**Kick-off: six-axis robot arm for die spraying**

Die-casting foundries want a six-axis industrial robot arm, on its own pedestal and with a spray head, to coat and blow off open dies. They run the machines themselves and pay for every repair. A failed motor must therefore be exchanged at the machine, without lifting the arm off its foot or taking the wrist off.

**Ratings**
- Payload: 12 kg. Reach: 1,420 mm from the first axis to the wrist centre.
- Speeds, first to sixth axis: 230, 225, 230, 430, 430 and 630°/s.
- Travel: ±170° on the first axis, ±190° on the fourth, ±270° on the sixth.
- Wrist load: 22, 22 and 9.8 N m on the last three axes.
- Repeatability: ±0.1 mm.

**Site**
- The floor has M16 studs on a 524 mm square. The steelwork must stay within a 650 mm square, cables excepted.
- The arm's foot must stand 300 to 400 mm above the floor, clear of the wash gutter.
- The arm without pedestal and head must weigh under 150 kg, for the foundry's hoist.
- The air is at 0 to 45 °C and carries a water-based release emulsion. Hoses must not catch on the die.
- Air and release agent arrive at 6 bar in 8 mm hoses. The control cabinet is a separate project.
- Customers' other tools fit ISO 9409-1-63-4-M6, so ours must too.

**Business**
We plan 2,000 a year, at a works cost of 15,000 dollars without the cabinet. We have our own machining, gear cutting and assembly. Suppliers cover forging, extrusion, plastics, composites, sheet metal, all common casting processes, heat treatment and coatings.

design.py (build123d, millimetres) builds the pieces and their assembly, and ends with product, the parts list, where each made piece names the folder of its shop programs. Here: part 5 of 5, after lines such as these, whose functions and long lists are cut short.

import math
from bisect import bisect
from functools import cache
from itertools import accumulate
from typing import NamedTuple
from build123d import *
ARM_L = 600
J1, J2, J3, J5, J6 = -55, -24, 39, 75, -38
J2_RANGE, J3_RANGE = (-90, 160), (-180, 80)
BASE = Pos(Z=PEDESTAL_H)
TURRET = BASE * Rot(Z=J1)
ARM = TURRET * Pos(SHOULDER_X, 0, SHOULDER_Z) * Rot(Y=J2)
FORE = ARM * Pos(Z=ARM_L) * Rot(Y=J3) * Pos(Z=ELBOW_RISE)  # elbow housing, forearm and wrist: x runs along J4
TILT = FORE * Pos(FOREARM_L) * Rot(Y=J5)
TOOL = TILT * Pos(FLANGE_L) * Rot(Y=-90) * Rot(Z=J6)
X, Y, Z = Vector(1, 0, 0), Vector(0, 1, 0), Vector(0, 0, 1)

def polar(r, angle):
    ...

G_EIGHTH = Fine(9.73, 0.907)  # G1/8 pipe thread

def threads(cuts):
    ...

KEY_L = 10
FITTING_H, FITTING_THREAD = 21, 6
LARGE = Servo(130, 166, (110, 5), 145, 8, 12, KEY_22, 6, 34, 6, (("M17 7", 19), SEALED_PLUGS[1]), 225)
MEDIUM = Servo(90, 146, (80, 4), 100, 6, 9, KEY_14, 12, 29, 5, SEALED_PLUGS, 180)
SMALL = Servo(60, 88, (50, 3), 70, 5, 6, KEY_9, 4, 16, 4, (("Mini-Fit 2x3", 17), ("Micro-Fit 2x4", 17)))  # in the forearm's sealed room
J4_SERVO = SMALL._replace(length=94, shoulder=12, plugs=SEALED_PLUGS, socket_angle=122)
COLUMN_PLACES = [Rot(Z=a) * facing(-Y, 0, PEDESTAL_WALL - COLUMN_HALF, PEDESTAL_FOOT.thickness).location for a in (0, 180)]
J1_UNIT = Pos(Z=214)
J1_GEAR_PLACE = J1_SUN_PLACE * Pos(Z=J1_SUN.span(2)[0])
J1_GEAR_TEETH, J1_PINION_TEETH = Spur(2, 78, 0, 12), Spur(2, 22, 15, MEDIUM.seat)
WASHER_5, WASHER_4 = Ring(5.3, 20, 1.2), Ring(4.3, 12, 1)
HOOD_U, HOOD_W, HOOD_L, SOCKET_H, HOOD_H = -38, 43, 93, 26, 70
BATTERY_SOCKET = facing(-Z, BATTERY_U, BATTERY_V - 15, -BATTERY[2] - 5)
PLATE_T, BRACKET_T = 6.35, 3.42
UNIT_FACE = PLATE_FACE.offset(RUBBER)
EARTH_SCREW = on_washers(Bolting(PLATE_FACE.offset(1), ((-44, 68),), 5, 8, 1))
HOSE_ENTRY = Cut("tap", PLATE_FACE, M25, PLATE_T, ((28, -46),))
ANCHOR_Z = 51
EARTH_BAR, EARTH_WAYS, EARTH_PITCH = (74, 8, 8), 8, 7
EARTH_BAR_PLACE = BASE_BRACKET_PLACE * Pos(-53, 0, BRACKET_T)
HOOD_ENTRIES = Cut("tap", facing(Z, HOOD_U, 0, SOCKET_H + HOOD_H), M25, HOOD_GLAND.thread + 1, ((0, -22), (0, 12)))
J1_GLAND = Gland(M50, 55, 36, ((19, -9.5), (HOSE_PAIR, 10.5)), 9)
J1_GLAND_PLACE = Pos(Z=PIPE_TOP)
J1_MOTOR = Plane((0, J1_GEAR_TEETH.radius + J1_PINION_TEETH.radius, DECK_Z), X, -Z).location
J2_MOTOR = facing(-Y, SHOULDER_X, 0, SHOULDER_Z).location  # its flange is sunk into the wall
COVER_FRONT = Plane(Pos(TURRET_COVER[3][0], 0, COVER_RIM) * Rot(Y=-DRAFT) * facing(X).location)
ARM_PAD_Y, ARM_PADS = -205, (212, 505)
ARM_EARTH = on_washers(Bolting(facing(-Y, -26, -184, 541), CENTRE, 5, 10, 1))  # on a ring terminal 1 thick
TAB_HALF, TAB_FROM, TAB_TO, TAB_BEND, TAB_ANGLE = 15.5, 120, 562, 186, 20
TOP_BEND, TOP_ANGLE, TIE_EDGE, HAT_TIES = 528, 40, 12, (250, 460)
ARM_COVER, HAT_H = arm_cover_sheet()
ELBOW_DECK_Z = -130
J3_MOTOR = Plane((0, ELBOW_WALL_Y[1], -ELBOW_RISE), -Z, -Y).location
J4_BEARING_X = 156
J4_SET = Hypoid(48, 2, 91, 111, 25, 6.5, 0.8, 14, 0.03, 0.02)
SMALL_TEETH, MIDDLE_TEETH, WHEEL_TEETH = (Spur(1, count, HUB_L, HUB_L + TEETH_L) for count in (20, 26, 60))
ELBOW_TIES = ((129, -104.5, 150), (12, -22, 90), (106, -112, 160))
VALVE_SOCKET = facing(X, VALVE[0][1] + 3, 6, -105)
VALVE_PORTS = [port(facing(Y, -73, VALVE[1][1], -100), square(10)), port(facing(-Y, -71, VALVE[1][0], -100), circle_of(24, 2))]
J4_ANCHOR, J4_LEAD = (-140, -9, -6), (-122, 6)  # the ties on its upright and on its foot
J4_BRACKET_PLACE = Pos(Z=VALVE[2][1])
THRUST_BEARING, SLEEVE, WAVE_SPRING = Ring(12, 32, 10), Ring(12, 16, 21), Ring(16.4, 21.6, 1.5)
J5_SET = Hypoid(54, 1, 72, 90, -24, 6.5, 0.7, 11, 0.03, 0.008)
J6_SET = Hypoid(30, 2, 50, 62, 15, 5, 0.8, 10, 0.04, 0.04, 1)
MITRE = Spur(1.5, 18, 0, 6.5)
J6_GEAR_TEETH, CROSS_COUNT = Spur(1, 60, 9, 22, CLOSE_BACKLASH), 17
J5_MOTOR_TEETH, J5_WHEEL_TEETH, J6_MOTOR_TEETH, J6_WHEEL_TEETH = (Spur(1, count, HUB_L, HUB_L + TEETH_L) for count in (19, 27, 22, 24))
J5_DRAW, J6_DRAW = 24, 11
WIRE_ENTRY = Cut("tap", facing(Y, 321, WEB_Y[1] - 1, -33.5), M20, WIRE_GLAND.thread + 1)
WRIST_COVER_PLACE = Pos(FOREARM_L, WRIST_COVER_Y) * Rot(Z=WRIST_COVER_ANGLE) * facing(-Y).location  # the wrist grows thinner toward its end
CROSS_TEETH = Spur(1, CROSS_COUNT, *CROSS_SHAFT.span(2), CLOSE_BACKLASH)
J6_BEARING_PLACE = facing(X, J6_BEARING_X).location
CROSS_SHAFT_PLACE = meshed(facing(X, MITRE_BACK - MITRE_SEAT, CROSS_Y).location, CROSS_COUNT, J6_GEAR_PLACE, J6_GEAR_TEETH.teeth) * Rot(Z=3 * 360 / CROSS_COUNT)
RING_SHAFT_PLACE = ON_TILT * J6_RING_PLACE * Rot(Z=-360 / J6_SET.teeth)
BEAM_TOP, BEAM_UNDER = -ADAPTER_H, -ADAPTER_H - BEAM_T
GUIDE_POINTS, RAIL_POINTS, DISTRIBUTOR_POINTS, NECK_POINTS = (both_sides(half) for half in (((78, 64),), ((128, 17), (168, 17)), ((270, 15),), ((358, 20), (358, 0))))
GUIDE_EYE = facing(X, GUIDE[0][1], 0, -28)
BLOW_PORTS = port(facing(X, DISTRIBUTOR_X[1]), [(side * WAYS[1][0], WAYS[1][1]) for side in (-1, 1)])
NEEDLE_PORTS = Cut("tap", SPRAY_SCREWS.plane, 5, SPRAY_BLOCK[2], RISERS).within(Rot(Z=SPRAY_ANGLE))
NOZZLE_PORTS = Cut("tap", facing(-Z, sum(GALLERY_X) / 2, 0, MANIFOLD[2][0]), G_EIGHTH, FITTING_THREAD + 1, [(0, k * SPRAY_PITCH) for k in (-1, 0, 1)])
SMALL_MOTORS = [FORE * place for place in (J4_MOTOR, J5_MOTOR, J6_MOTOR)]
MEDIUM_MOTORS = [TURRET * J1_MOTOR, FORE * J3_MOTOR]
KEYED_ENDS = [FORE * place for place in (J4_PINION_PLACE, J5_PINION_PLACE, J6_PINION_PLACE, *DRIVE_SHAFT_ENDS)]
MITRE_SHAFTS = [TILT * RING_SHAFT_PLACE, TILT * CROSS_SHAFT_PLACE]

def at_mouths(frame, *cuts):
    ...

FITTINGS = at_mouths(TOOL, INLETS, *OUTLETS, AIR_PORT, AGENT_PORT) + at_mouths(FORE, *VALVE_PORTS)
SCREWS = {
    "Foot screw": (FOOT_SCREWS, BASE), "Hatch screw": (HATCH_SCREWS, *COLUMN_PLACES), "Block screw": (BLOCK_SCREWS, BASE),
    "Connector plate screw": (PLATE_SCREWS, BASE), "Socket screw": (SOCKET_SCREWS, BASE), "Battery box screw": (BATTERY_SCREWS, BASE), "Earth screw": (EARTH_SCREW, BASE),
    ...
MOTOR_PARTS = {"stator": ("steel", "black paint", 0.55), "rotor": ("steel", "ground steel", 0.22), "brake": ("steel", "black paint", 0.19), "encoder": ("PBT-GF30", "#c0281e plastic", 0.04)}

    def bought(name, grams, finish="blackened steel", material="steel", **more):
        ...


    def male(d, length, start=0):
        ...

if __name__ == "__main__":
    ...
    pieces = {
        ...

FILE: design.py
        "Earth bar": bought(f"earth bar with {EARTH_WAYS} screw terminals for 6 mm2", 34, "brass", "brass"),
        "Key": bought(f"parallel key DIN6885 A 3 x 3 x {KEY_L}", 0.7, "steel"),
        "J1 pinion washer": bought(f"penny washer {WASHER_5}", 2.8, "zinc steel"), "Small pinion washer": bought(f"washer DIN9021 {WASHER_4}", 0.8, "zinc steel"),
        "Cover washer": {"bought": "ISO7089 M6", "finish": "blackened steel"}, "Cover front washer": {"bought": "ISO7089 M5", "finish": "blackened steel"},
        "Earth lock washer": bought("serrated lock washer DIN6798 A M5", 0.4, "zinc steel"),
        "Mitre gear": bought(f"mitre gear, module {MITRE.module}, {MITRE.teeth} teeth, carburised and ground, bore 10 with keyway", 24, "ground steel"),
        "Eye bolt": bought("eye bolt DIN580 M10, 230 kg, steel C15E, zinc-plated", 93, "zinc steel", threads=male(10, 17)),
        "Base socket": bought("heavy-duty bulkhead socket 16 B, modular insert, 72 contacts and a leading PE contact, those for power 250 V 16 A", 330, "#8d9096 paint", "aluminium"),

        "Connector hood": bought("heavy-duty hood plug 16 B, 72 contacts and a leading PE contact, with two entries M25", 400, "#8d9096 paint", "aluminium", threads=threads([HOOD_ENTRIES])),
        "Locking lever": bought("locking lever spring clip for heavy-duty housing 16 B", 12, "blackened steel", "spring steel", flexible=True),
        "Battery box": bought("panel battery box with 4 alkaline C cells and 0.5 A fuse, 6 V", 360, "black plastic", "ABS"),
        "Valve block": bought("solenoid valve block, 2 inlets, 3 + 1 valves 2/2, normally shut, 24 V 2 W each, G1/8, 8 bar, IP65", 420, "#d8d4d4 plastic", "aluminium", threads=threads(VALVE_PORTS)),
        "Hose fitting": bought("push-in pneumatic fitting G1/8, 8 mm tube, straight, 10 bar", 17, "nickel", "brass", threads=male(G_EIGHTH, FITTING_THREAD)),
        "Self sealing fitting": bought("self-sealing push-in fitting G1/8, 8 mm tube, 10 bar", 19, "nickel", "brass", threads=male(G_EIGHTH, FITTING_THREAD)),
        "Gallery plug": bought("socket plug G1/8", 3, "nickel", "brass", threads=male(G_EIGHTH, FITTING_THREAD)),
        "Needle valve": bought("needle valve cartridge M5 with lock nut", 12, "nickel", "brass", threads=male(NEEDLE_PORTS.d, 8)),
        "Cleaning plug": bought("hexagon plug M6", 6, "nickel", "brass", threads=male(6, 8)),
        "Spray nozzle": bought("spray nozzle G1/8", 20, "nickel", "brass", threads=male(G_EIGHTH, FITTING_THREAD)),
        "Blow nozzle": bought("copper blow nozzle G1/8", 36, "copper", "copper", threads=male(G_EIGHTH, FITTING_THREAD)),
    }

    # ------------------------------------------------------------ bodies and joints

    def copies(text):
        """Names of copies: "Key-2", a run "Key-2..4", or a bare name for a single copy or a whole set of screws."""
        found = []
        for name in text.split(", "):
            piece, _, numbers = name.partition("-")
            whole = len(SCREWS[piece][0].points) * (len(SCREWS[piece]) - 1) if piece in SCREWS else 1
            first, _, last = (numbers or f"1..{whole}").partition("..")
            found += [f"{piece}-{k}" for k in range(int(first), int(last or first) + 1)]
        return found

    def fixed_parts(size, k):
        return ", ".join(f"{size} motor {part}-{k}" for part in MOTOR_PARTS if part != "rotor")

    def whole_motor(size, k):
        return ", ".join(f"{size} motor {part}-{k}" for part in MOTOR_PARTS)

    def rings(bearing, k=1):
        return f"{bearing} inner ring-{k}, {bearing} outer ring-{k}"

    bodies = {name: copies(text) for name, text in {
        "base": "Pedestal foot, Base",
        "turret": f"Turret, J1 reducer case, J1 case screw, J1 gear bearing outer ring, J1 seal, {fixed_parts('Medium', 1)}, J1 motor screw, Eye bolt, Grease plug-1..2, J2 reducer case, "
                  f"J2 case screw, {fixed_parts('Large', 1)}, J2 motor screw, Turret bracket, Turret bracket screw, Turret cover post-1..2, Turret cover, Turret cover screw, "
                  "Cover front screw, Cover front washer, Cover washer-1..2, J1 reducer seal ring, J2 reducer seal ring, Large motor seal ring, Medium motor seal ring-1, Standpipe, J1 gland",
        "J1 centre gear": "J1 reducer input, J1 centre gear, J1 gear screw, J1 gear bearing inner ring",
        "J1 rotor": "Medium motor rotor-1, J1 pinion, J1 pinion washer, J1 pinion screw",
        "J2 rotor": "Large motor rotor, J2 reducer input, J2 input screw",
        "lower arm": "Lower arm, J2 reducer carrier, J2 carrier screw, J3 reducer case, J3 case screw, Arm cable cover, Arm cover screw, Warning plate, Grease plug-4..5, J3 reducer seal ring, "
                     "J2 buffer-1..2, J2 buffer screw, J3 buffer-1..2, J3 buffer screw, J2 carrier seal ring, J2 load washer-1..9, Carrier dowel-1, Arm earth screw, Earth lock washer-2",
        "elbow": f"Elbow housing, J3 reducer carrier, J3 carrier screw, {fixed_parts('Medium', 2)}, J3 motor screw, J4 bearing outer ring, J4 bearing screw, J4 seal, J4 rear seal, "
                 "J3 carrier seal ring, J3 pressure ring, Carrier dowel-2, J4 bonded washer-1..10, Rear cover seal ring, J4 spacer, J4 gasket, Motor gasket-1, Dowel-3..4, Bracket nut-1..2, "
                 f"Rear cover, Rear cover screw, Taper bearing outer ring-1..2, J4 retainer, J4 retainer screw, J4 motor plate, J4 plate screw, {fixed_parts('J4', 1)}, Small motor screw-1..4, "
                 "Elbow cover post-1..2, Elbow cover, Elbow cover screw, Cover washer-3..4, Elbow bracket, Elbow bracket screw, Valve block, Valve screw, Hose fitting-9..14, J4 tie bracket, Grease plug-6..8, Medium motor seal ring-2",
        "J3 rotor": "Medium motor rotor-2, J3 reducer input, J3 input screw",
        "J4 pinion": "J4 hypoid pinion, Taper bearing inner ring-1..2, Taper shim, J4 spur wheel, Key-1, Gear nut-1",
        "J4 rotor": "J4 motor rotor, Spur gear 20-1, Small pinion washer-1, Small pinion screw-1",
        "forearm": f"Forearm, J4 bearing inner ring, J4 ring gear, J4 cable tube, J4 tube liner, J4 ring screw, Wire gland, {fixed_parts('Small', '1..2')}, Small motor screw-5..12, J6 gear case, "
                   "J6 case screw, J6 motor plate, J6 plate screw, Shaft bearing outer ring-1..3, Forearm motor cover, Motor cover screw, Forearm hose cover, Hose cover screw, Dowel-1..2, Dowel-5..8, "
                   "Wrist housing, Wrist ear screw, Wrist rim screw, Nose bearing outer ring, Preload ring, J5 bearing outer ring, J5 bearing screw, J5 seal, "
                   "J5 pinion bearing outer ring-1..2, J5 spacer tube, J5 clamp ring, J4 tube seal ring, J4 bonded washer-11..18, Wave spring, Seam gasket, End gasket, Grease plug-9..10, "
                   "Wrist cover, Wrist cover screw, Oil plug-1..4, Filler plug, J4 shim, Motor gasket-2..3, Wrist gasket, Cover gasket, Drive shaft seal-1..2",
        "J5 pinion": "J5 hypoid pinion, J5 pinion bearing inner ring-1..2, J5 sleeve, J5 pinion shim, Spur gear 27, Key-2, Gear nut-2",
        "J5 rotor": "Small motor rotor-1, Spur gear 19, Small pinion washer-2, Small pinion screw-2",
        "hand": "Tilting housing, J5 bearing inner ring, J5 ring gear, J5 ring screw, Shaft bearing outer ring-4..7, J6 rear seal, J6 bearing outer ring, J6 seal ring, J6 seal, J6 bearing screw, "
                "Grease plug-11..12, J6 pilot seal ring, J5 shim, Mitre shim-1..2, Recess shim, Outer spacer, Sealing cap, Cross shaft washer-1..2, Cross shaft screw",
        "flange": "Tool flange, J6 bearing inner ring, J6 gear, Flange screw, Tool dowel, Tool adapter, Tool beam, Tool screw, Beam screw, Tool rail, Hose guide-1..2, Distributor, Tool neck, "
                  "Neck screw, Manifold, Spray block-1..3, Spray block screw, Needle valve-1..6, Cleaning plug-1..3, Spray nozzle-1..3, Blow nozzle-1..2, Hose fitting-1..8, "
                  "Self sealing fitting, Gallery plug, Guide screw, Spray block seal ring-1..3",
        "J6 cross shaft": "J6 cross shaft, Shaft bearing inner ring-6..7, Inner spacer, Mitre gear-2, Mitre spacer-2, Key-7, Mitre washer-2, Mitre screw-2",
        "J6 ring": "J6 ring gear, Shaft bearing inner ring-4..5, J6 shim, Mitre gear-1, Mitre spacer-1, Key-6, Mitre washer-1, Mitre screw-1",
        "J6 pinion": "J6 hypoid pinion, Shaft bearing inner ring-1, Nose bearing inner ring, Spacer, Spur gear 20-2, Key-3, Gear nut-3",
        "J6 drive shaft": "J6 drive shaft, Shaft bearing inner ring-2..3, Spur gear 24, Spur gear 26, Key-4..5, Gear nut-4..5",
        "J6 rotor": "Small motor rotor-2, Spur gear 22, Small pinion washer-3, Small pinion screw-3",
    }.items()}

    def spot(frame, x=0, y=0, z=0):
        return list((frame * Pos(x, y, z)).position)

    def way(frame, direction):
        return list((frame * Pos(Vector(direction).normalized())).position - frame.position)

    def axis(name, on, moves, frame, direction, limits, drawn):
        return {"name": name, "type": "hinge", "on": on, "moves": moves, "at": spot(frame), "axis": way(frame, direction), "range": [limit - drawn for limit in limits]}

    def shaft(name, on, frame):
        return {"name": name, "type": "hinge", "on": on, "moves": name, "at": spot(frame), "axis": way(frame, Z)}

    joints = [
        axis("J1", "base", "turret", BASE * J1_UNIT, Z, (-170, 170), J1),
        axis("J2", "turret", "lower arm", ARM, Y, J2_RANGE, J2),
        axis("J3", "lower arm", "elbow", ARM * Pos(Z=ARM_L), Y, J3_RANGE, J3),
        axis("J4", "elbow", "forearm", FORE * Pos(J4_BEARING_X), X, (-190, 190), 0),
        axis("J5", "forearm", "hand", TILT, Y, (-140, 140), J5),
        axis("J6", "hand", "flange", TILT * J6_BEARING_PLACE, Z, (-270, 270), -J6),
        shaft("J1 centre gear", "turret", TURRET * J1_GEAR_PLACE), shaft("J1 rotor", "turret", TURRET * J1_MOTOR), shaft("J2 rotor", "turret", TURRET * J2_MOTOR),
        shaft("J3 rotor", "elbow", FORE * J3_MOTOR), shaft("J4 pinion", "elbow", KEYED_ENDS[0]), shaft("J4 rotor", "elbow", SMALL_MOTORS[0]),
        shaft("J5 pinion", "forearm", KEYED_ENDS[1]), shaft("J5 rotor", "forearm", SMALL_MOTORS[1]),
        shaft("J6 cross shaft", "hand", TILT * CROSS_SHAFT_PLACE), shaft("J6 ring", "hand", TILT * RING_SHAFT_PLACE),
        shaft("J6 pinion", "forearm", KEYED_ENDS[2]), shaft("J6 drive shaft", "forearm", KEYED_ENDS[3]), shaft("J6 rotor", "forearm", SMALL_MOTORS[2]),
    ]

    def couple(follows, drive, ratio, between, **more):
        return {"follows": follows, "drive": drive, "ratio": ratio, "between": copies(between), **more}

    PAIR = MIDDLE_TEETH.teeth / SMALL_TEETH.teeth
    couples = [
        couple("J1 centre gear", "J1", -32.54, "J1 reducer input, J1 reducer carrier", unit=True),
        couple("J1 rotor", "J1 centre gear", J1_GEAR_TEETH.teeth / J1_PINION_TEETH.teeth, "J1 pinion, J1 centre gear"),
        couple("J2 rotor", "J2", -105, "J2 reducer input, J2 reducer carrier", unit=True),
        couple("J3 rotor", "J3", -106.66, "J3 reducer input, J3 reducer carrier", unit=True),
        couple("J4 pinion", "J4", J4_SET.ratio, "J4 hypoid pinion, J4 ring gear"),
        couple("J4 rotor", "J4 pinion", -WHEEL_TEETH.teeth / SMALL_TEETH.teeth, "Spur gear 20-1, J4 spur wheel"),
        couple("J5 pinion", "J5", J5_SET.ratio, "J5 hypoid pinion, J5 ring gear"),
        couple("J5 rotor", "J5 pinion", -J5_WHEEL_TEETH.teeth / J5_MOTOR_TEETH.teeth, "Spur gear 19, Spur gear 27"),
        couple("J6 cross shaft", "J6", -J6_GEAR_TEETH.teeth / CROSS_TEETH.teeth, "J6 cross shaft, J6 gear"),
        couple("J6 ring", "J6 cross shaft", -1, "Mitre gear-1, Mitre gear-2"),
        # This ring lies on the J5 axis, so its pinion also turns 15 times as far as J5 tilts; only the J6 share is stated
        couple("J6 pinion", "J6 ring", -J6_SET.ratio, "J6 hypoid pinion, J6 ring gear"),
        couple("J6 drive shaft", "J6 pinion", -1 / PAIR, "Spur gear 26, Spur gear 20-2"),
        couple("J6 rotor", "J6 drive shaft", -J6_WHEEL_TEETH.teeth / J6_MOTOR_TEETH.teeth, "Spur gear 22, Spur gear 24"),
    ]

    def drive(joint, size, k, rated, peak, speed, **more):
        return {"joint": joint, "by": [f"{size} motor stator-{k}", f"{size} motor rotor-{k}"], "rated": rated, "peak": peak, "speed": speed, "brake": True, **more}

    # Ratios 115.4, 105, 106.7, 72, 76.7 and 44.4; the reducers pass 80% of the motor's torque, the hypoid trains 55%. Rated is what an axis holds without end.
    # At J2 the motor would give 672 N m, and the reducer's catalogue rating sets the limit; at full stretch with the full payload the arm passes it for a short time.
    # At J6 the gears set it. The amplifier limits the peaks to what the reducers and the wrist's gears bear.
    drives = [drive("J1", "Medium", 1, 265, 795, 230), drive("J2", "Large", 1, 412, 1020, 225), drive("J3", "Medium", 2, 245, 610, 230),
              drive("J4", "J4", 1, 25, 50, 430), drive("J5", "Small", 1, 27, 50, 430), drive("J6", "Small", 2, 11, 20, 630, **{"with": "J5"})]

    def joined(kind, piece, others):
        return [[other, copies(piece)[0], kind] for other in copies(others)]

    joins = [
        # MAG fillet and butt welds
        *joined("weld", "Pedestal column-1", "Weld nut-1..8"), *joined("weld", "Pedestal column-2", "Weld nut-9..16"),
        *joined("weld", "Pedestal foot", "Pedestal column-1..2"), *joined("weld", "Pedestal top", "Pedestal column-1..2"), *joined("weld", "Pedestal column-1", "Pedestal column-2"),
        *joined("glue", "Lower arm", "Warning plate"),
        # Thread locker holds the threaded rings where they are set
        *joined("glue", "Wrist housing", "Preload ring, J5 clamp ring"),
        # The levers turn on the socket's pins and snap over those of the hood; they are listed as shut
        *joined("clamp", "Base socket", "Locking lever-1..2"), *joined("clamp", "Connector hood", "Locking lever-1..2"),
        # Lip seals are 0.2 larger than their bores as sold, and are drawn as fitted
        *joined("press", "Turret", "J1 seal"), *joined("press", "J1 reducer input", "J1 gear bearing inner ring"),
        *joined("press", "Elbow housing", "J4 seal, Dowel-3..4"), *joined("press", "J4 hypoid pinion", "Taper bearing inner ring-1..2"), *joined("press", "Rear cover", "J4 rear seal"),
        *joined("press", "Forearm", "Shaft bearing outer ring-3, Drive shaft seal-2, Dowel-1..2"), *joined("press", "J6 gear case", "Drive shaft seal-1, Dowel-5..8"),
        *joined("press", "Wrist housing", "J5 seal"), *joined("press", "J6 drive shaft", "Shaft bearing inner ring-2..3"), *joined("press", "Base", "Stop pin"),
        *joined("press", "J5 hypoid pinion", "J5 pinion bearing inner ring-2"), *joined("press", "J6 hypoid pinion", "Shaft bearing inner ring-1, Nose bearing inner ring"),
        *joined("press", "J6 ring gear", "Shaft bearing inner ring-4..5, Mitre gear-1"), *joined("press", "J6 cross shaft", "Shaft bearing inner ring-6..7, Mitre gear-2"),
        *joined("press", "Tilting housing", "J6 rear seal, Sealing cap"), *joined("press", "J6 seal ring", "J6 seal"), *joined("press", "Tool flange", "Tool dowel"),
        *joined("press", "J2 reducer carrier", "Carrier dowel-1"), *joined("press", "J3 reducer carrier", "Carrier dowel-2"),
        *joined("press", "Turret", "Standpipe"), *joined("press", "J1 cable tube", "J1 tube liner"), *joined("press", "J4 cable tube", "J4 tube liner"),
        *joined("snap", "J1 cable tube", "J1 tube liner"), *joined("snap", "J4 cable tube", "J4 tube liner"),
    ]

    # ------------------------------------------------------------ order of assembly

    def put(text, frame=None, direction=Z, travel=60, **more):
        step = {"put": [text] if text[0] == "@" else copies(text)}
        return {**step, "from": way(frame, direction), "travel": travel, **more} if frame else step

    def fasten(name, k=0):
        bolting, frame, count = SCREWS[name][0], SCREWS[name][1 + k], len(SCREWS[name][0].points)
        return put(f"{name}-{k * count + 1}..{(k + 1) * count}", frame, bolting.plane.z_dir, bolting.length + 10)

    def led(text, frame, *moves):
        return {**put(text), "path": [list(Vector(way(frame, move)) * move.length) for move in moves]}

    def group(name, *steps):
        return {"group": name, "steps": list(steps)}

    def small_motor(k):
        frame = SMALL_MOTORS[k - 1]
        return [put(whole_motor("Small", k - 1) if k > 1 else whole_motor("J4", 1)), put(("Spur gear 20-1", "Spur gear 19", "Spur gear 22")[k - 1], frame), put(f"Small pinion washer-{k}", frame), fasten("Small pinion screw", k - 1), put(f"Motor gasket-{k}", frame)]

    def screwed_in(name, k, gears, travel):
        """A hypoid pinion winds itself into its ring."""
        return put(name, KEYED_ENDS[k], -Z, travel, lead=gears.lead, at=spot(KEYED_ENDS[k]))

    def unit(axis):
        return f"{axis} reducer case, {axis} reducer carrier"

    order = [
        put("Pedestal foot"), put("Pedestal column-1", BASE), put("Pedestal column-2", BASE, Y), put("Weld nut-1..8", BASE, Y), put("Weld nut-9..16", BASE, -Y), put("Pedestal top", BASE),
        group("J1 input", put("J1 reducer input"), put("J1 centre gear", BASE), fasten("J1 gear screw"), put(rings("J1 gear bearing"), BASE)),
        group("J1 reducer", put(unit("J1")), put("@J1 input", BASE), put("J1 tube seal ring", BASE, -Z),
              put("J1 cable tube", BASE, -Z, 130), fasten("J1 tube screw"), put("J1 tube liner", BASE, -Z, 130)),
        group("base", put("Base"), put("Stop pin, J1 crank seal ring-1..3", BASE), put("Grease plug-3", BASE, -X)),
        group("J1", put("Turret"), put("J1 seal", BASE, -Z, 80), put("J1 reducer seal ring", BASE, -Z), put("@J1 reducer", BASE, -Z, 90),
              fasten("J1 case screw"), put("@base", BASE, -Z), fasten("J1 carrier screw")),
        put("@J1", BASE), led("Foot screw-1..2", BASE, Z * 40, Y * 250), led("Foot screw-3..4", BASE, Z * 40, Y * -250), put("Foot block", BASE), fasten("Block screw"),
        *[step for k, frame in enumerate(COLUMN_PLACES) for step in (put(f"Pedestal hatch-{k + 1}", frame), fasten("Hatch screw", k))],
        group("J1 motor", put(whole_motor("Medium", 1)), put("J1 pinion", BASE, -Z), put("J1 pinion washer", BASE, -Z), fasten("J1 pinion screw")),
        put("Medium motor seal ring-1", BASE), put("@J1 motor", BASE), fasten("J1 motor screw"), put("Turret cover post-1..2", BASE),
        put("Standpipe", BASE), put("J1 gland", BASE), put("Turret bracket", BASE), fasten("Turret bracket screw"), put("Eye bolt, Grease plug-1..2", BASE),
        group("lower arm", put("Lower arm"), put("J2 buffer-1..2, J3 buffer-1..2, J2 carrier seal ring", ARM, Y), fasten("J2 buffer screw"), fasten("J3 buffer screw")),
        group("J2 reducer", put(unit("J2")), put("Carrier dowel-1", ARM, -Y)), group("J3 reducer", put(unit("J3")), put("Carrier dowel-2", ARM, Y)),
        put("J2 reducer seal ring", TURRET, -Y), put("Large motor seal ring", TURRET, Y), put("@J2 reducer", TURRET, -Y), fasten("J2 case screw"), put("@lower arm", ARM, -Y),
        put("J2 load washer-1..9", ARM, -Y), fasten("J2 carrier screw"),
        group("J2 motor", put(whole_motor("Large", 1)), put("J2 reducer input", ARM, -Y), fasten("J2 input screw")), put("@J2 motor", ARM, Y, 90), fasten("J2 motor screw"),
        put("J3 reducer seal ring", ARM, Y), put("@J3 reducer", ARM, Y), fasten("J3 case screw"), put("Grease plug-4..5, Earth lock washer-2", ARM, -Y), fasten("Arm earth screw"),
        group("J4 pinion", put("J4 hypoid pinion"), put(rings("Taper bearing", 1), FORE, -Z), put("J4 spacer", FORE, -Z), put(rings("Taper bearing", 2), FORE, -Z),
              put("Taper shim", FORE, -Z), put("Key-1", KEYED_ENDS[0], X)),
        group("J4 motor", *small_motor(1), put("J4 motor plate", FORE), fasten("Small motor screw", 0)),
        group("elbow", put("Elbow housing"), put(rings("J4 bearing"), FORE, -X, 130), put("J4 bonded washer-1..10", FORE, X), fasten("J4 bearing screw"), put("J4 seal", FORE, X),
              put("J4 shim", FORE, -X, 100), put("J4 ring gear", FORE, -X, 100), put("Dowel-3..4", FORE, -Z), put("J4 tube seal ring", FORE, -X, 90), put("J4 cable tube", FORE, -X, 90),
              put("J4 bonded washer-11..18", FORE, -X, 90), put("Forearm", FORE, X), fasten("J4 ring screw"), screwed_in("@J4 pinion", 0, J4_SET, 90), put("J4 retainer", FORE, -Z),
              put("J4 retainer screw", FORE, -Z), put("J4 spur wheel", FORE, -Z), put("Gear nut-1", FORE, -Z), put("J4 gasket", FORE, -Z), put("@J4 motor", FORE, -Z), fasten("J4 plate screw"),
              put("Grease plug-6", FORE, -X), put("Grease plug-7", FORE), put("Grease plug-8", FORE, Y), put("J3 carrier seal ring", FORE, -Y)),
        put("@elbow", ARM, Y), put("J3 pressure ring", ARM, Y), fasten("J3 carrier screw"), put("Medium motor seal ring-2", ARM, Y),
        group("J3 motor", put(whole_motor("Medium", 2)), put("J3 reducer input", ARM, -Y), fasten("J3 input screw")), put("@J3 motor", ARM, Y, 120), fasten("J3 motor screw"),
        group("rear cover", put("Rear cover"), put("J4 rear seal, Rear cover seal ring", FORE, X)), put("@rear cover", FORE, -X), fasten("Rear cover screw"), put("J4 tube liner", FORE, -X, 100),
        group("J5 motor", *small_motor(2)), led("@J5 motor", FORE, X * -J5_DRAW, Y * -90), led("Small motor screw-5..8", FORE, X * -98, Y * -90),
        group("J6 gear case", put("J6 gear case"), put("Drive shaft seal-1", FORE, X), put("Wave spring", FORE, -X), put(rings("Shaft bearing", 2), FORE, -X),
              put("Dowel-5..6", FORE, -X), put("Dowel-7..8", FORE, Y), put("Grease plug-9..10", FORE, -Y)),
        put("@J6 gear case", FORE, -Y, 80), fasten("J6 case screw"),
        put("J6 drive shaft", FORE, X, 170), put("Drive shaft seal-2", FORE, X), put(rings("Shaft bearing", 3), FORE, X),
        led("Key-4", KEYED_ENDS[3], X * 3, Z * -30), put("Key-5", KEYED_ENDS[4], X, 10),
        put("Spur gear 24", FORE, -X), put("Spur gear 26", FORE, X), put("Gear nut-4", FORE, -X), put("Gear nut-5", FORE, X), put("Wire gland", FORE, Y),
        group("J6 motor", *small_motor(3), put("J6 motor plate", FORE, X), fasten("Small motor screw", 2)),
        led("@J6 motor", FORE, X * -J6_DRAW, Y * -90), led("J6 plate screw", FORE, X * -22, Y * -90),
        group("cross shaft", put("J6 cross shaft"), put(rings("Shaft bearing", 7), TILT, -X), put("Inner spacer, Outer spacer", TILT, -X), put(rings("Shaft bearing", 6), TILT, -X),
              put("Mitre shim-2, Mitre spacer-2", TILT, -X), put("Key-7", MITRE_SHAFTS[1], X)),
        group("J6 bearing", put(rings("J6 bearing")), put("J6 pilot seal ring", TILT, -X)), group("J6 seal", put("J6 seal ring"), put("J6 seal", TILT, -X)),
        group("flange", put("Tool flange"), put("Tool dowel", TILT, X)),
        group("hand", put("Tilting housing"), put("Mitre shim-1", TILT, -Y), put(rings("Shaft bearing", 4), TILT, -Y), put(rings("Shaft bearing", 5), TILT, -Y), put("J6 rear seal", TILT, X)),
        group("J5 pinion", put("J5 hypoid pinion"), put(rings("J5 pinion bearing", 2), FORE, -X, 140), put("J5 spacer tube", FORE, -X, 130), put(rings("J5 pinion bearing", 1), FORE, -X),
              put("J5 pinion shim", FORE, -X), put("J5 sleeve", FORE, -X), put("Key-2", KEYED_ENDS[1], X)),
        group("J6 pinion", put("J6 hypoid pinion"), put(rings("Nose bearing"), FORE, X), put(rings("Shaft bearing", 1), FORE, -X), put("Spacer", FORE, -X), put("Key-3", KEYED_ENDS[2], X)),
        group("wrist", put("Wrist housing"), put("J5 seal", FORE, -Y), put(rings("J5 bearing"), FORE, -Y), fasten("J5 bearing screw"), put("@hand", FORE, Y),
              put("J5 shim, Recess shim, J6 shim", FORE, -Y), put("J5 ring gear", FORE, -Y), fasten("J5 ring screw"), put("J6 ring gear", FORE, -Y),
              put("Mitre spacer-1", TILT, Y), led("Key-6", MITRE_SHAFTS[0], X * 2, Z * -50), put("Mitre gear-1", TILT, Y), put("Mitre washer-1", TILT, Y), fasten("Mitre screw", 0),
              put("Mitre gear-2", TILT, Y), put("@cross shaft", TILT, X, 70), put("Cross shaft washer-1..2", TILT, X), put("Cross shaft screw", TILT, X),
              led("Mitre washer-2", TILT, X * -3, Y * 40), put("Mitre screw-2", TILT, -X, 80), put("Sealing cap, Grease plug-11", TILT, Y), put("Grease plug-12", TILT, -X),
              put("J6 gear", TILT, X), put("@J6 bearing", TILT, X), put("@J6 seal", TILT, X), fasten("J6 bearing screw"), put("@flange", TILT, X), fasten("Flange screw"),
              screwed_in("@J5 pinion", 1, J5_SET, 170), screwed_in("@J6 pinion", 2, J6_SET, 170), put("Preload ring, J5 clamp ring", FORE, -X),
              put("Spur gear 27, Spur gear 20-2", FORE, -X), put("Gear nut-2..3", FORE, -X), put("Cover gasket", FORE * WRIST_COVER_PLACE), put("Wrist cover", FORE * WRIST_COVER_PLACE),
              fasten("Wrist cover screw"), put("Oil plug-1..4, Filler plug", FORE * WRIST_COVER_PLACE)),
        put("Dowel-1..2", FORE, X), put("Wrist gasket", FORE, X), put("@wrist", FORE, X), fasten("Wrist ear screw"), fasten("Wrist rim screw"),
        put("Elbow bracket", FORE, -Y, 20), fasten("Elbow bracket screw"),
        group("valves", put("Valve block"), *[put(f"Hose fitting-{k + 1}", FITTINGS[k]) for k in range(8, 14)]), put("@valves", FORE), put("J4 tie bracket", FORE), fasten("Valve screw"), put("Bracket nut-1..2", FORE, -Z, 10),
        put("Elbow cover post-1..2", FORE, -Z), put("Arm cable cover", ARM, -Y), fasten("Arm cover screw"),
        group("connector plate", put("Connector plate"), put("Base bracket", BASE, X), fasten("Base bracket screw"), put("Earth bar", BASE, -Y), fasten("Earth bar screw"), put("Socket gasket", BASE, -X),
              put("Base socket", BASE, -X), fasten("Socket screw"), put("Battery box", BASE, -X, 70), fasten("Battery box screw"), put("Earth lock washer-1", BASE, -X), fasten("Earth screw"), put("Hose gland", BASE, -X)),
        put("Plate gasket", BASE, -X), put("@connector plate", BASE, -X, 150), fasten("Connector plate screw"),
        put("Seam gasket", FORE, -Y), put("End gasket", FORE, -Y), put("Forearm motor cover", FORE, -Y), fasten("Motor cover screw"),
        put("Elbow cover", FORE, -Z, 110), put("Cover washer-3..4", FORE, -Z), fasten("Elbow cover screw"), put("Turret cover", BASE, Z, 180), put("Cover washer-1..2", BASE),
        fasten("Turret cover screw"), put("Cover front washer", TURRET, COVER_FRONT.z_dir), fasten("Cover front screw"), put("Warning plate", ARM, X, 20),
        group("distributor", put("Distributor"), *[put(f"Hose fitting-{k + 1}", FITTINGS[k]) for k in range(6)], put("Blow nozzle-1..2", TOOL, X)),
        group("manifold", put("Manifold"), *[put(f"Hose fitting-{k + 1}", FITTINGS[k]) for k in (6, 7)], put("Self sealing fitting", TOOL, Y), put("Gallery plug", TOOL, -Y),
              put("Spray nozzle-1..3", TOOL, -Z), put("Spray block seal ring-1..3", TOOL), put("Spray block-1..3", TOOL),
              *[fasten("Spray block screw", k) for k in range(3)], put("Cleaning plug-1..3", TOOL), put("Needle valve-1..6", TOOL), put("Tool neck", TOOL, -X), fasten("Neck screw")),
        group("tool", put("Tool beam"), put("Tool rail, Hose guide-1..2", TOOL, -Z), put("@distributor", TOOL, -Z), put("@manifold", TOOL, -Z), fasten("Beam screw"), fasten("Guide screw"),
              put("Tool adapter", TOOL)),
        put("@tool", TOOL, -Z), fasten("Tool screw"), put("Forearm hose cover", FORE, Y, 70), fasten("Hose cover screw"), put("Connector hood", BASE, -X),
        put("Power gland", BASE, -X), put("Hood gland", BASE, -X), put("Locking lever-1", BASE, -Z, 30), put("Locking lever-2", BASE, Z, 30),
    ]

    # ------------------------------------------------------------ wiring
    # The cabinet stands apart. Everything comes from it through a screened power cable and a screened signal cable, the hood and the base socket:
    #   200 V, three phases a motor, from the six-axis servo amplifier: 9.4 A for J2, 5 A for J1 and J3, 2.3 A for J4 to J6; the cabinet holds the breaker and the fuses
    #   earth, over the socket's leading PE contact to the earth bar, and from there to the PE contact of each motor plug and to the lower arm, which carries no motor
    #   24 V, 0.5 A a brake, from the amplifier's brake outputs; a stop button opens the cabinet's contactors, which cuts motors and brakes, and the brakes close
    #   5 V, 0.2 A an encoder, and one twisted RS-485 pair each, from the amplifier's feedback inputs; each encoder's screen has a contact of its own, and is earthed in the cabinet
    #   24 V, 0.1 A a valve, from four robot outputs
    # 6 V from the battery box in the base keeps the encoders' turn counts. Air and release agent come at 6 bar in two hoses that run unbroken to the valves.

    def at(frame, point, direction, word="along", **more):
        return {"at": spot(frame, *point), word: way(frame, direction), **more}

    def tie(copy, frame, point, direction):
        return at(frame, point, direction, tie=copy)

    def plug(copy, by, frame, **more):
        return at(frame, (0, 0, 0), Z, "out", on=copy, by=by, row=way(frame, Y)) | more

    def via(frame, *points):
        return [spot(frame, *point) for point in points]

    def run(cover, *stations):
        return {"via": list(stations), "cover": cover}

    MOTORS = {1: ("Medium", 1, MEDIUM, MEDIUM_MOTORS[0]), 2: ("Large", 1, LARGE, TURRET * J2_MOTOR), 3: ("Medium", 2, MEDIUM, MEDIUM_MOTORS[1]),
              4: ("J4", 1, J4_SERVO, SMALL_MOTORS[0]), 5: ("Small", 1, SMALL, SMALL_MOTORS[1]), 6: ("Small", 2, SMALL, SMALL_MOTORS[2])}
    POWER = {LARGE.frame: ("AWG16", 9.4), MEDIUM.frame: ("AWG18", 5), SMALL.frame: ("AWG20", 2.3)}
    ENCODER_CORES = (("5V", "red", 0.2), ("0V", "black", 0.2), ("REQ+", "yellow", 0.02), ("REQ-", "violet", 0.02), ("screen", "grey", 0))
    # Right-angle plugs, and the way their cables leave in the motor's frame
    EXITS = {"M1": (0, 0.5, 1), "P1": (0, 1, 0.2), "M2": (-1, 1, -0.6), "P2": (-1, 1, 0), "M3": (0, 0.3, 1), "P3": (0, 1, 0.6), "M4": (-0.85, -0.53, 1), "P4": (-0.85, -0.53, 0.3),
             "M5": -X, "P5": -Z, "M6": Z, "P6": (-1, 0, 1)}
    motor_ends, feeds, earths, encoder_links, battery_wires = {}, [], [], [], []
    for n, (size, k, motor, frame) in MOTORS.items():
        for end, part, socket, (kind, _) in zip((f"M{n}", f"P{n}"), ("brake", "encoder"), motor.sockets, motor.plugs):
            angled = {"exit": way(frame, EXITS[end]), "row": way(frame, socket.z_dir.cross(Vector(EXITS[end])))} if end in EXITS else {}
            motor_ends[end] = plug(f"{size} motor {part}-{k}", kind, frame * socket.location, keyed=f"marked {end}", fitted_in_place=n > 4, **angled)
        gauge, amps = POWER[motor.frame]
        pins = [("U", gauge, "red", amps), ("V", gauge, "white", amps), ("W", gauge, "black", amps), ("BK+", "AWG22", "brown", 0.5), ("BK-", "AWG22", "blue", 0.5)]
        feeds += [(f"J{n} {net}", f"M{n}.{pin}", f"{wire} PTFE flex 600 V {colour}", load) for pin, (net, wire, colour, load) in enumerate(pins, 1)]
        earths.append((f"M{n}.{'PE' if motor.socket_angle else 6}", f"{gauge} PTFE flex 600 V green-yellow"))
        encoder_links.append(("2x2x0.2 screened twisted pair robot cable", 4.5, f"P{n}", [(f"J{n} {net}", colour, load) for net, colour, load in ENCODER_CORES]))
        battery_wires += [[net, f"battery.{n + 6 * pole}", f"P{n}.{6 + pole}", f"AWG26 PTFE flex {colour}", 0.001] for pole, (net, colour) in enumerate((("BAT 6V", "orange"), ("BAT 0V", "grey")))]
    earths += [("earth.1", "AWG16 flex green-yellow"), ("socket.PE", "AWG14 flex green-yellow")]
    POWER_CONTACTS = 36  # the first half of the socket
    # The power cable is a hybrid: each size of wire in the arm has its core (mm2), thicker for J1 to J3, as all phases lie close together. Earth is as thick as the thickest phase
    CORE_FOR = {"AWG16": 2.5, "AWG18": 1, "AWG20": 0.5, "AWG22": 0.5}
    power_cores = [(net, pin, colour, CORE_FOR[gauge], load) for pin, (net, _, wire, load) in enumerate(feeds, 1) for gauge, *_, colour in [wire.split()]]
    power_cores.append(("PE", "PE", "green-yellow", max(CORE_FOR.values()), 0))
    core_sizes = [size for *_, size, _ in power_cores]
    POWER_CABLE = " + ".join(f"{core_sizes.count(size)}x{size}" for size in sorted(set(core_sizes), reverse=True)) + " screened PUR hybrid cable 600 V, 90 C"
    valve_link = ("5x0.14 robot cable", 4.2, "valves", [("RO1", "white", 0.1), ("RO2", "brown", 0.1), ("RO3", "black", 0.1), ("RO4", "grey", 0.1), ("RO 0V", "blue", 0.4)])
    signal_cables = [{"kind": kind, "d": d, "from": "socket", "to": end,
                      "cores": [[net, str(POWER_CONTACTS + len(ENCODER_CORES) * k + pin), str(pin), colour, load] for pin, (net, colour, load) in enumerate(cores, 1)]}
                     for k, (kind, d, end, cores) in enumerate([*encoder_links, valve_link])]
    # The signal cable is a hybrid too: a thick pair (mm2) keeps each encoder within 5% of its 5 V, and data, screens and valves take thin ones
    SUPPLY_CORE, SIGNAL_CORE = 0.75, 0.14
    supply_nets = [net for *_, cores in encoder_links for net, *_ in cores[:2]]
    signal_cores = [[net, pin, pin, f"{colour} {SUPPLY_CORE if net in supply_nets else SIGNAL_CORE} mm2", load] for cable in signal_cables for net, pin, _, colour, load in cable["cores"]]
    SIGNAL_CABLE = f"{len(encoder_links)}x2x{SUPPLY_CORE} + {math.ceil((len(signal_cores) - len(supply_nets)) / 2)}x2x{SIGNAL_CORE} screened twisted pair PUR hybrid cable"

    PLATE_FRAME = BASE * UNIT_FACE.location
    CONTACTS = {"by": "heavy-duty 72", "amps": 16, "mm2": 2.5}
    SLEEVE = "grey sleeve"
    LOW_TAB = ARM * Pos(0, ARM_PAD_Y - HAT_H, TAB_BEND) * Rot(X=TAB_ANGLE)
    TOP_TAB = ARM * Pos(0, ARM_PAD_Y - HAT_H, TOP_BEND) * Rot(X=TOP_ANGLE)
    LOW_TIE, TOP_TIE = TAB_FROM + TIE_EDGE - TAB_BEND, TAB_TO - TIE_EDGE - TOP_BEND
    SHOULDER_LOOP = ((-24, -165, 300), (-18, -190, 235), (25, -190, 222), (85, -185, 310), (112, -182, 430))
    ELBOW_LOOP = ((10, -290, 595), (65, -320, 590), (125, -265, 570), (160, -180, 572))

    def elbow_tie(k, height=12):
        x, y, angle = ELBOW_TIES[k]
        return tie("Elbow bracket-1", FORE, (x, y, ELBOW_DECK_Z + height), polar(1, angle))

    def j1_gland(k):
        """The upper end of the stretch that twists over J1: 0 for the harness, 1 for the hoses."""
        return at(TURRET * J1_GLAND_PLACE, (0, J1_GLAND.holes[k][1], 0.75 * J1_GLAND.height), Z, by="J1 gland-1")

    TAILS = {"M1": 57, "P1": 80, "M2": 82, "P2": 77, "M3": 43, "P3": 80, "M4": 64, "P4": 90}
    arm_harness = {
        "name": "Arm", "after": "Elbow cover post-1",

        "ends": {"socket": at(PLATE_FRAME, (HOOD_U, 0, -8), -Z, "out", on="Connector plate-1", drawn="Base socket-1", fitted_in_place=True, **CONTACTS),
                 "battery": plug("Battery box-1", "Micro-Fit 2x6", PLATE_FRAME * BATTERY_SOCKET.location, fitted_in_place=True),
                 "earth bar": at(BASE * EARTH_BAR_PLACE, (0, EARTH_BAR[1] / 2, EARTH_BAR[2] / 2), Y, "out", on="Earth bar-1", by="ferrule", row=way(BASE, -X), pitch=EARTH_PITCH),
                 "valves": plug("Valve block-1", "M8 5", FORE * VALVE_SOCKET.location, exit=way(FORE, Y)),
                 "earth": at(ARM * ARM_EARTH.tapped().plane.location, (0, 0, 0), Y, "out", on="Arm earth screw-1", by="ring M5", row=way(ARM, -Y)), **motor_ends},
        "holds": {"plate fork": at(BASE, (-52, -42, 112), X), "base": tie("Base bracket-1", BASE, (0, -(J1_GLAND.holes[0][0] + BRACKET_T) / 2, ANCHOR_Z), Z),
                  "turret": j1_gland(0), "turret fork": at(TURRET * J1_GLAND_PLACE, (0, J1_GLAND.holes[0][1], J1_GLAND.height + 10), Z),
                  "motors": tie("Turret bracket-1", TURRET, (-45.5, 20, 453), -Z), "descent": tie("Turret bracket-1", TURRET, (-27, -74, 433), -Z),
                  "shoulder": tie("Turret bracket-1", TURRET, (-27, -104, 372), (0, -0.64, -0.77)),
                  "J1 fork": at(TURRET, (-66, 52, 398), (-0.4, 1, 0)), "J2 fork": at(TURRET, (10, 158, 404), X),
                  "arm foot": {**tie("Arm cable cover-1", LOW_TAB, (0, 9, LOW_TIE), Z), "after": "Arm cable cover-1"},
                  "arm head": {**tie("Arm cable cover-1", TOP_TAB, (0, 9, TOP_TIE), Z), "after": "Arm cable cover-1"},
                  "elbow": elbow_tie(0), "deck": elbow_tie(1), "J3 fork": at(FORE, (16, 14, -116), (0.2, 1, 0)), "J4 fork": at(FORE, (52, 30, -160), (0, -0.3, -1)),
                  "J4 lead": tie("J4 tie bracket-1", FORE * J4_BRACKET_PLACE, (*J4_LEAD, BRACKET_T + 5.5), -X), "J4 bore": tie("J4 tie bracket-1", FORE, J4_ANCHOR, X),
                  "gland": at(FORE * WIRE_ENTRY.plane.location, (0, 0, 7), -Z, by="Wire gland-1"),
                  "wrist fork": at(FORE * WIRE_ENTRY.plane.location, (0, 0, -11), -Z)},
        # The stretches along the axes of J1 and J4 are long enough for the encoder cables to twist less than the 446 degrees a metre that they bear.
        # The bundle is threaded down through J1 before its contacts go into their housings. It is potted where it passes a gland, and glued heat-shrink seals each plug's entry
        "runs": [run(SLEEVE, "socket", 54, "plate fork"), run("sleeve", "battery", 100, *via(BASE, (-18, -5, 116)), "plate fork"), ["earth bar", 70, "plate fork"],
                 run(SLEEVE, "plate fork", 295, *via(BASE, (30, -52, 108), (76, -38, 60), (42, -22, 13)), "base"), run(SLEEVE, "base", 408, "turret"), run(SLEEVE, "turret", 19, "turret fork"),
                 run(SLEEVE, "turret fork", 120, *via(TURRET, (-7, -5, 494), (-27, 8, 504), (-50, 23, 480)), "motors"), run(SLEEVE, "motors", 82, *via(TURRET, (-53, 23, 412)), "J1 fork"),
                 run(SLEEVE, "J1 fork", 175, *via(TURRET, (-70, 110, 385), (-45, 150, 395)), "J2 fork"),
                 *[run("shrink", f"J{end[1]} fork", length, end) for end, length in TAILS.items()],
                 run(SLEEVE, "turret fork", 145, *via(TURRET, (-14, -42, 506)), "descent"), run(SLEEVE, "descent", 72, "shoulder"),
                 run(SLEEVE, "shoulder", 620, *via(TURRET, *SHOULDER_LOOP), "arm foot"),
                 run(SLEEVE, "arm foot", 425, *via(ARM, (0, -218, 220), (0, -218, 500)), "arm head"),
                 run(SLEEVE, "arm head", 410, *via(ARM, *ELBOW_LOOP), "elbow"), ["arm head", 100, "earth"],
                 run(SLEEVE, "elbow", 165, *via(FORE, (60, -90, -116)), "deck"),
                 ["J3 fork", 95, *via(FORE, (6, 40, -108), (-14, 44, -104)), "valves"], run(SLEEVE, "deck", 37, "J3 fork"), run(SLEEVE, "J3 fork", 75, *via(FORE, (38, 48, -132)), "J4 fork"),
                 run("sleeve", "deck", 200, *via(FORE, (6, 14, -98), (-28, 12, -64), (-70, 4, -61)), "J4 lead"), run("sleeve", "J4 lead", 125, *via(FORE, (-176, -2, -35)), "J4 bore"),
                 run("sleeve", "J4 bore", 505, *via(FORE, (80, -8, -10), (200, 0, -14), (290, 22, -28)), "gland"), ["gland", 18, "wrist fork"],
                 ["wrist fork", 120, *via(FORE, (285, -84, -33)), "M6"], ["wrist fork", 130, *via(FORE, (280, -76, -36)), "P6"], ["wrist fork", 100, *via(FORE, (345, -72, -41)), "M5"], ["wrist fork", 80, "P5"]],
        "wires": [[net, f"socket.{pin}", to, wire, load] for pin, (net, to, wire, load) in enumerate(feeds, 1)] + battery_wires
                 + [["PE", f"earth bar.{pin}", to, wire, 0] for pin, (to, wire) in enumerate(earths, 1)],
        "cables": signal_cables,
    }
    connection_cable = {
        "name": "Robot connection cable",
        "ends": {**{name: at(gland, (0, 0, -10), Z, "out", on="Base socket-1", drawn="Connector hood-1", fitted_in_place=True, **CONTACTS)
                    for name, gland in zip(("power", "signal"), at_mouths(PLATE_FRAME, HOOD_ENTRIES))},
                 "cabinet": at(Pos(), (-358, 260, 25), -Y, "out", by="open", pitch=0.3)},
        "holds": {"conduit": at(BASE, (UNIT_FACE.origin.X - 202, -38, 50), (-0.3, 0, -1))},
        "runs": [["power", 156, "conduit"], ["signal", 132, "conduit"], run("conduit 36", "conduit", 605, *via(BASE, (-312, -34, -100), (-335, 50, -300)), "cabinet")],
        "cables": [{"kind": POWER_CABLE, "d": 17.5, "from": "cabinet", "to": "power",
                    "cores": [[net, str(number), str(pin), f"{colour} {size} mm2", load] for number, (net, pin, colour, size, load) in enumerate(power_cores, 1)]},
                   {"kind": SIGNAL_CABLE, "d": 12, "from": "cabinet", "to": "signal", "cores": signal_cores}],
    }
    earth_lead = {
        "name": "Earth lead",
        "ends": {"base": at(PLATE_FRAME, (*EARTH_SCREW.points[0], 0), X, "out", on="Earth screw-1", by="ring M5", row=way(PLATE_FRAME, Z)), "cabinet": at(Pos(), (-296, 260, 3), -Y, "out", by="open")},
        "runs": [["base", 660, *via(BASE, (-170, 40, 20), (-265, 70, -5), (-294, 90, -250)), "cabinet"]],
        "wires": [["PE", "base.1", "cabinet.1", "4 mm2 green-yellow"]],
    }

    def hose(start, end, colour):
        return {"kind": f"{colour} PU hose", "d": 8, "from": start, "to": end}

    def fitting(k):
        return at(FITTINGS[k - 1], (0, 0, FITTING_H), Z, "out", on=f"Hose fitting-{k}", by="fitting")

    MEDIA = (("air", "blue"), ("agent", "black"))
    # The two hoses lie in a free loop between their glands, so that its whole length takes the twist of J1
    arm_hoses = {
        "name": "Arm hoses", "after": "Arm cover screw-1",
        "ends": {"plant": at(Pos(), (-300, 300, 9), -Y, "out", by="open"), "air valve": fitting(13), "agent valve": fitting(14)},
        "holds": {"gland": at(at_mouths(BASE, HOSE_ENTRY)[0], (0, 0, 9), -Z, by="Hose gland-1"),
                  "turret": j1_gland(1), "descent": tie("Turret bracket-1", TURRET, (-48, -74, 433), -Z), "shoulder": tie("Turret bracket-1", TURRET, (-48, -104, 372), (0, -0.64, -0.77)),
                  "arm foot": tie("Arm cable cover-1", LOW_TAB, (0, -12, LOW_TIE), Z), "arm head": tie("Arm cable cover-1", TOP_TAB, (0, -12, TOP_TIE), Z),
                  **{f"arm {k}": tie("Arm cable cover-1", ARM, (0, ARM_PAD_Y - HAT_H - 12, z), Z) for k, z in enumerate(HAT_TIES, 1)},
                  "elbow": elbow_tie(2, 15), "fork": at(FORE, (-22, -102, -82), (-1, 0.1, -0.2))},
        "runs": [run("sleeve", "plant", 820, *via(BASE, (-305, 140, -300), (-315, 30, -60), (-285, 30, 110), (-215, 30, 155)), "gland"),
                 run("ties", "gland", 712, *via(BASE, (-30, 44, 158), (50, 62, 150), (85, 50, 110), (48, 34, 76), (10, 18, 125), (4, 12, 230)), "turret"),
                 run("ties", "turret", 200, *via(TURRET, (-4, 4, 502), (-26, -34, 518), (-48, -74, 478)), "descent"), run("ties", "descent", 72, "shoulder"),
                 run("sleeve", "shoulder", 630, *via(TURRET * Pos(0, 14, 0), *SHOULDER_LOOP), "arm foot"),
                 run("sleeve", "arm foot", 123, "arm 1"), run("sleeve", "arm 1", 211, "arm 2"), run("sleeve", "arm 2", 83, "arm head"),
                 run("ties", "arm head", 430, *via(ARM * Pos(Z=12), *ELBOW_LOOP), "elbow"), run("ties", "elbow", 145, *via(FORE, (50, -104, -88)), "fork"), ["fork", 66, "air valve"], ["fork", 86, "agent valve"]],
        "cables": [hose("plant", f"{name} valve", colour) for name, colour in MEDIA],
    }
    # The four hoses to the head lie free in the bores of J4 and J6, so that their whole length takes the twist
    tool_hoses = {
        "name": "Tool hoses", "after": "Tool screw-1",
        "ends": {**{f"valve {k}": fitting(8 + k) for k in (1, 2, 3, 4)}, **{f"head {k}": fitting(k) for k in (1, 2, 3, 4)}},
        "holds": {"rear": at(FORE, (-78, 103, -100), (-0.25, 1, 0)), "under": at(TOOL, (0, 0, -26), -Z),
                  **{f"guide {k}": tie(f"Hose guide-{k}", TOOL, (*point, BEAM_UNDER + GUIDE_EYE.origin.Z), X) for k, point in enumerate(GUIDE_POINTS, 1)}},
        "runs": [*[[f"valve {k}", length, "rear"] for k, length in enumerate((65, 62, 62, 65), 1)],
                 run("ties", "rear", 1500, *via(FORE, (-122, 175, -98), (-200, 150, -80), (-195, 62, -48), (-70, 18, -10), (60, 2, 2), (200, 4, 4), (400, 12, 22), (460, 55, 85), (550, 65, 140), (620, 22, 80)), *via(TILT, (45, 0, 0)), "under"),
                 *[run("ties", "under", 112, f"guide {k}") for k in (1, 2)], *[[f"guide {2 if k < 3 else 1}", 165 if k % 2 else 155, f"head {k}"] for k in (1, 2, 3, 4)]],
        "cables": [hose(f"valve {k}", f"head {k}", "blue") for k in (1, 2, 3, 4)],
    }
    head_loops = [{"name": f"Head {name} hose", "ends": {"distributor": fitting(5 + k), "manifold": fitting(7 + k)},
                   "runs": [["distributor", length, *via(TOOL, (290, side * 115, -38), (360, side * 155, -38)), "manifold"]], "cables": [hose("distributor", "manifold", colour)]}
                  for k, ((name, colour), side, length) in enumerate(zip(MEDIA, (-1, 1), (208, 226)))]
    harnesses = [arm_harness, arm_hoses, tool_hoses, *head_loops, connection_cable, earth_lead]

    ARM_GRAMS, PEDESTAL_GRAMS, TOOL_GRAMS = 130000, 76000, 3000
    WRIST_MOMENTS, BAR = {"J4": 22, "J5": 22, "J6": 9.8}, 6
    # The release agent is an emulsion in water
    passages = [*[(medium, inlet, nozzle) for medium, inlet in zip(("air", "water"), FITTINGS[6:8]) for nozzle in at_mouths(TOOL, NOZZLE_PORTS)],
                *[("air", inlet, nozzle) for inlet, nozzle in zip(FITTINGS[1:4:2], at_mouths(TOOL, BLOW_PORTS))]]

    product = {
        "name": "Six-axis industrial robot arm, 12 kg, hollow wrist, with spray head and pedestal",
        "yearly": 2000,
        "pieces": pieces, "bodies": bodies, "joins": joins, "joints": joints, "couples": couples, "drives": drives, "order": order, "harnesses": harnesses,
        "tools": [{"on": "Tool flange-1", "at": spot(TOOL), "payload_kg": 12}],
        "stands": False, "mounted": ["Pedestal foot-1"],
        "spec": {"grams": ARM_GRAMS + PEDESTAL_GRAMS + TOOL_GRAMS, "mates": [["Tool flange-1", "PCD 63"]],
                 "loads": [*[{"joint": name, "newton_metres": moment} for name, moment in WRIST_MOMENTS.items()], {"in": "Manifold-1", "bar": BAR}],
                 "flows": [{"of": medium, "bar": BAR, "in": spot(inlet), "out": spot(nozzle, z=5), "bore": 2} for medium, inlet, nozzle in passages]},
        "show": [{"move": {"J1": 70, "J2": 30, "J3": -25, "J5": -5, "J6": -38}, "seconds": 1.4},
                 {"move": {"J2": 62, "J3": -55, "J5": -7}, "seconds": 0.9},
                 {"move": {"J4": 100, "J5": -25, "J6": 50}, "seconds": 1},
                 {"move": {"J4": -100, "J6": -125}, "seconds": 1.4},
                 {"move": {"J1": 0, "J2": 0, "J3": 0, "J4": 0, "J5": 0, "J6": 0}, "seconds": 1.6}],
    }
